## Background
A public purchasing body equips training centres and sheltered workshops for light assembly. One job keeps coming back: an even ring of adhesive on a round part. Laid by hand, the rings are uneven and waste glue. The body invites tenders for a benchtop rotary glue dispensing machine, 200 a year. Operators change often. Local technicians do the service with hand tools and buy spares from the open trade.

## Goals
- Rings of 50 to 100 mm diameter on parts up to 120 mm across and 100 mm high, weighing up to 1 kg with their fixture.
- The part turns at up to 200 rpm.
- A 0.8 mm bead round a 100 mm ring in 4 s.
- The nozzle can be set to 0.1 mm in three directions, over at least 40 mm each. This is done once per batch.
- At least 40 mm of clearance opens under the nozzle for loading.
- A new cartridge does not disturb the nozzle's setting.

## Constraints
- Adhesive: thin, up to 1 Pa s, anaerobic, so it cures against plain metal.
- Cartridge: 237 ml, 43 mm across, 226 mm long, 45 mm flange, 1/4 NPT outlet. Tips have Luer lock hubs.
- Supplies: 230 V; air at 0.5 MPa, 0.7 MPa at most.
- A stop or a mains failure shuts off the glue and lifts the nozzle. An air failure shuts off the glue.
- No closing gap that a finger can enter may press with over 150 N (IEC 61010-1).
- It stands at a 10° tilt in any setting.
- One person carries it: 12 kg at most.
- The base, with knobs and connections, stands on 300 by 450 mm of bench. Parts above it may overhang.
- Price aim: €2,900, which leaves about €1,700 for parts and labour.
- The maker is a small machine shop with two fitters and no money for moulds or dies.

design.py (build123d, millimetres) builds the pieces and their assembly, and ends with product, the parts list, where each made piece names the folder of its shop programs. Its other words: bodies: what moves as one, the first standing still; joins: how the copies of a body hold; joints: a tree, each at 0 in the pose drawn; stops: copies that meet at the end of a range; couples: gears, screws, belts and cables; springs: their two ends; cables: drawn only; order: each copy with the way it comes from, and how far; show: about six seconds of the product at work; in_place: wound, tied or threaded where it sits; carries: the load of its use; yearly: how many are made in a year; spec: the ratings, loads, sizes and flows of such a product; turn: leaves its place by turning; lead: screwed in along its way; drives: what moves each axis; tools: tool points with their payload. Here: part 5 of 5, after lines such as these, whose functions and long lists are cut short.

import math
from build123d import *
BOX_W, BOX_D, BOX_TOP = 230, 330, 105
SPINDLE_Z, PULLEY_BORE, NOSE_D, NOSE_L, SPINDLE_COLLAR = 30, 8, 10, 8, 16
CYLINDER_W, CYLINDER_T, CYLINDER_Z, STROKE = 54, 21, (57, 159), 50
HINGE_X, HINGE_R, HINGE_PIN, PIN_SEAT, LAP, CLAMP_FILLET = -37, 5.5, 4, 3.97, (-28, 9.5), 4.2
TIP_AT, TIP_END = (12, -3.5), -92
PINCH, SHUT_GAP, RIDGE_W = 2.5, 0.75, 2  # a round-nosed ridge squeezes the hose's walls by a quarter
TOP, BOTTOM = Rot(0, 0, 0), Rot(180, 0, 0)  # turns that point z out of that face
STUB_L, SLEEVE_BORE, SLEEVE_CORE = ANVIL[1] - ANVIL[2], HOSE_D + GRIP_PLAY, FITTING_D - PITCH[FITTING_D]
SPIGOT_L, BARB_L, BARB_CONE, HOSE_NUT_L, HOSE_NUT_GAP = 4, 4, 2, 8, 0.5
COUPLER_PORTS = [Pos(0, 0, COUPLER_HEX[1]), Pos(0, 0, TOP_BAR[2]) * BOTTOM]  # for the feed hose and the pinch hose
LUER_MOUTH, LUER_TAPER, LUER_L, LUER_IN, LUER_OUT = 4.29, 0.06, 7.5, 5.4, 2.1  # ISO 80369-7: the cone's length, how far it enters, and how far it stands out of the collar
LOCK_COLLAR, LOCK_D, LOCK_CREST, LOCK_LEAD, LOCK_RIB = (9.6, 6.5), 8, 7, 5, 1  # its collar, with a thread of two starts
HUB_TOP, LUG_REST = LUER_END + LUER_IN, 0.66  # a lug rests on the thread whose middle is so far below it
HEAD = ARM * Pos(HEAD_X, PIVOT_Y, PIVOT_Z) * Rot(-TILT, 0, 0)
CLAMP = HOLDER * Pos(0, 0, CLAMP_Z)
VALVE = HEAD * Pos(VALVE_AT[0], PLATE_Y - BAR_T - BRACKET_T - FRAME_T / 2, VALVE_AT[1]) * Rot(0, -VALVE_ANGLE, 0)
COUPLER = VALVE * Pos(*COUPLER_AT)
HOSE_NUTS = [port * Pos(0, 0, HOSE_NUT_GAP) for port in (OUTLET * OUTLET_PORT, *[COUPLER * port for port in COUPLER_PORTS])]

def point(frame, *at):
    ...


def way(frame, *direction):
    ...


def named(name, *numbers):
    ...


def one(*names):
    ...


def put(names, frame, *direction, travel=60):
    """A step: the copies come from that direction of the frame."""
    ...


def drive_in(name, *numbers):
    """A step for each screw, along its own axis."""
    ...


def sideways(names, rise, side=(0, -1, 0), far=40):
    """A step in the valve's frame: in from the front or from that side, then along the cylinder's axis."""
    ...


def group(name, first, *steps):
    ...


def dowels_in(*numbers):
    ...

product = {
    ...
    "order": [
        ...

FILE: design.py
        group("yoke block", one("Yoke block"), put(named("Bar dowel", 1, 2), HEAD, 0, -1, 0)),
        group("slide", one("Knuckle"),
              dowels_in(9, 10), put(one("Back plate"), HEAD, 0, -1, 0), *drive_in("Knuckle screw"),
              put(one("Slide cylinder", "Slide rods"), HEAD, 0, -1, 0), *drive_in("Cylinder screw"),
              *[put([f"Throttle-{k}", f"Throttle needle-{k}"], HEAD, -1, 0, 0) for k in (1, 2)], put(one("Reed switch"), HEAD, 1, 0, 0), *drive_in("Reed screw"),
              put(["Finger guard-1"], HEAD, -1, 0, 0), put(["Finger guard-2"], HEAD, 1, 0, 0), *drive_in("Guard screw"),
              put(["@yoke block"], HEAD, 0, 0, -1), *drive_in("Block screw"), put(one("Window guard"), HEAD, 0, -1, 0),
              put(["@carriage"], HEAD, 0, -1, 0), put(one("Drop bar"), HEAD, 0, -1, 0), *drive_in("Bar screw"), *drive_in("Yoke screw")),
        put(["@slide"], HEAD, -1, 0, 0, travel=140), put(one("Pivot washer"), HEAD, 1, 0, 0, travel=20), *drive_in("Pivot screw"), *drive_in("Lock screw"),
        group("holder", one("Barrel"), put(one("Collar"), HEAD, 0, 0, -1), put(["@stirrup"], HEAD, 0, 0, -1), *drive_in("Tie screw")),
        put(["@holder"], HEAD, 0, -1, 0, travel=100),
        {"put": one("Clamp strap"), "turn": {"at": point(CLAMP, HINGE_X, 0, 0), "axis": way(HEAD, 0, 0, -1), "angle": 60}, "from": way(HEAD, 0, 0, 1), "travel": 160},
        put(one("Wing screw"), HEAD, 0, -1, 0),
        group("jaw", one("Pinch block"), put(one("Jaw plate"), VALVE, 0, -1, 0), *drive_in("Jaw screw")),
        group("valve", one("Valve frame"),
              put(one("Guide knob"), VALVE, -1, 0, 0), sideways(["@jaw"], 9), sideways(one("Rod nut"), 1), sideways(one("Nose nut"), -1),
              put(one("Pen cylinder", "Pen rod", "Pen spring"), VALVE, 0, 0, 1),
              put(one("Coupler"), VALVE, 0, 0, 1), put(named("Elbow", 1, 2), VALVE, -1, 0, 0),
              put(one("Curved bracket"), VALVE, 0, 1, 0), *drive_in("Frame screw")),
        put(["@valve"], HEAD, 0, -1, 0, travel=100), put(named("Bracket washer", 1, 2), HEAD, 0, -1, 0), *drive_in("Bracket screw"),
        # From here to the feed hose's nuts, the steps are also those of a change of hose, tip and cartridge, and disturb no setting.
        # The pinch hose is on the adapter's barb when the sleeve is screwed on; its free end is led through anvil, guide and nut to the coupler, so it is never twisted
        group("nozzle", one("Luer adapter"), put(one("Tip sleeve"), VALVE, 0, 0, 1)),
        sideways(["@nozzle"], -STUB_L - 0.5, (1, 0, 0), 20), sideways(one("Pinch hose nut"), -HOSE_NUT_L, (1, 0, 0), 20), {"put": one("Pinch hose"), "in_place": "threaded"},
        {**sideways(one("Tip", "Needle"), -LUER_IN - 0.2, (1, 0, 0), 20), "lead": LOCK_LEAD, "at": point(VALVE, *TIP_AT, HUB_TOP)},
        put(one("Cartridge", "Cartridge shoulder", "Cartridge plunger"), HEAD, 0, 0, 1, travel=280),
        group("plug", one("Cap plug"), put(one("Cap seal"), HEAD, 0, 0, -1), put(one("Cap fitting", "Release collar"), HEAD, 0, 0, 1)),
        put(["@plug"], HEAD, 0, 0, 1), put(one("Cap"), HEAD, 0, 0, 1), put(one("Outlet elbow"), HEAD, 0, 0, -1, travel=20),
        *[put([f"Feed hose nut-{k}"], HOSE_NUTS[k - 1], 0, 0, 1, travel=15) for k in (1, 2)],
        group("cover", one("Cover"),
              put(one("Start button", "Start cap"), TOP, 0, 0, 1), put(one("Stop button", "Stop cap"), TOP, 0, 0, 1), put(named("Button nut", 1, 2), TOP, 0, 0, -1, travel=100),
              put(one("Cover socket", "Cover plug"), TOP, 0, 0, -1, travel=100),
              put(["Earth stud-2"], TOP, -1, 0, 0), *[put([name], TOP, 1, 0, 0, travel=15) for name in ("Earth terminal-4", "Earth washer-3", "Earth nut-3")]),
        {"put": ["@cover"], "path": [[0, 0, 34], [0, -BOX_D - 40, 0]]}, *drive_in("Cover screw"),
        put(one("Cover insert"), TOP, 0, 1, 0), *drive_in("Insert screw"),
        {"put": one("Table"), "path": [[0, 0, NOSE_L + 4], [0, -BOX_D / 2, 0]]}, *drive_in("Table screw"),
    ],
    "show": [
        {"move": {"lift": STROKE, "pinch": PINCH}, "seconds": 0.7},
        {"move": {"x knob": 14 * 360, "y knob": -12 * 360, "z knob": 28 * 360}, "seconds": 1.5},
        {"move": {"lift": 0}, "seconds": 0.6},
        {"move": {"pinch": 0}, "seconds": 0.2},
        {"move": {"table": 380, "feed": 0.1}, "seconds": 2.4, "steady": True},
        {"move": {"pinch": PINCH}, "seconds": 0.2},
        {"move": {"lift": STROKE}, "seconds": 0.6},
    ],
    "carries": [{"on": ["Table-1"], "newtons": 10}],
    "spec": {
        "grams": 9600,
        "volts": 230,
        "watts": 50,
        "loads": [{"in": "Barrel-1", "bar": 7}, {"joint": "feed", "newtons": 890},  # the whole supply, should regulator and safety valve both fail
                  {"in": "Cartridge-1", "bar": 4.5}],
        "flows": [{"of": "glue", "bar": 4, "in": point(COUPLER * COUPLER_PORTS[0], 0, 0, SPIGOT_L), "out": point(VALVE, *TIP_AT, TIP_END + 6),
                   "open": {"pinch": 0}, "shut": {"pinch": PINCH}, "bore": 0.8}],
    },
}
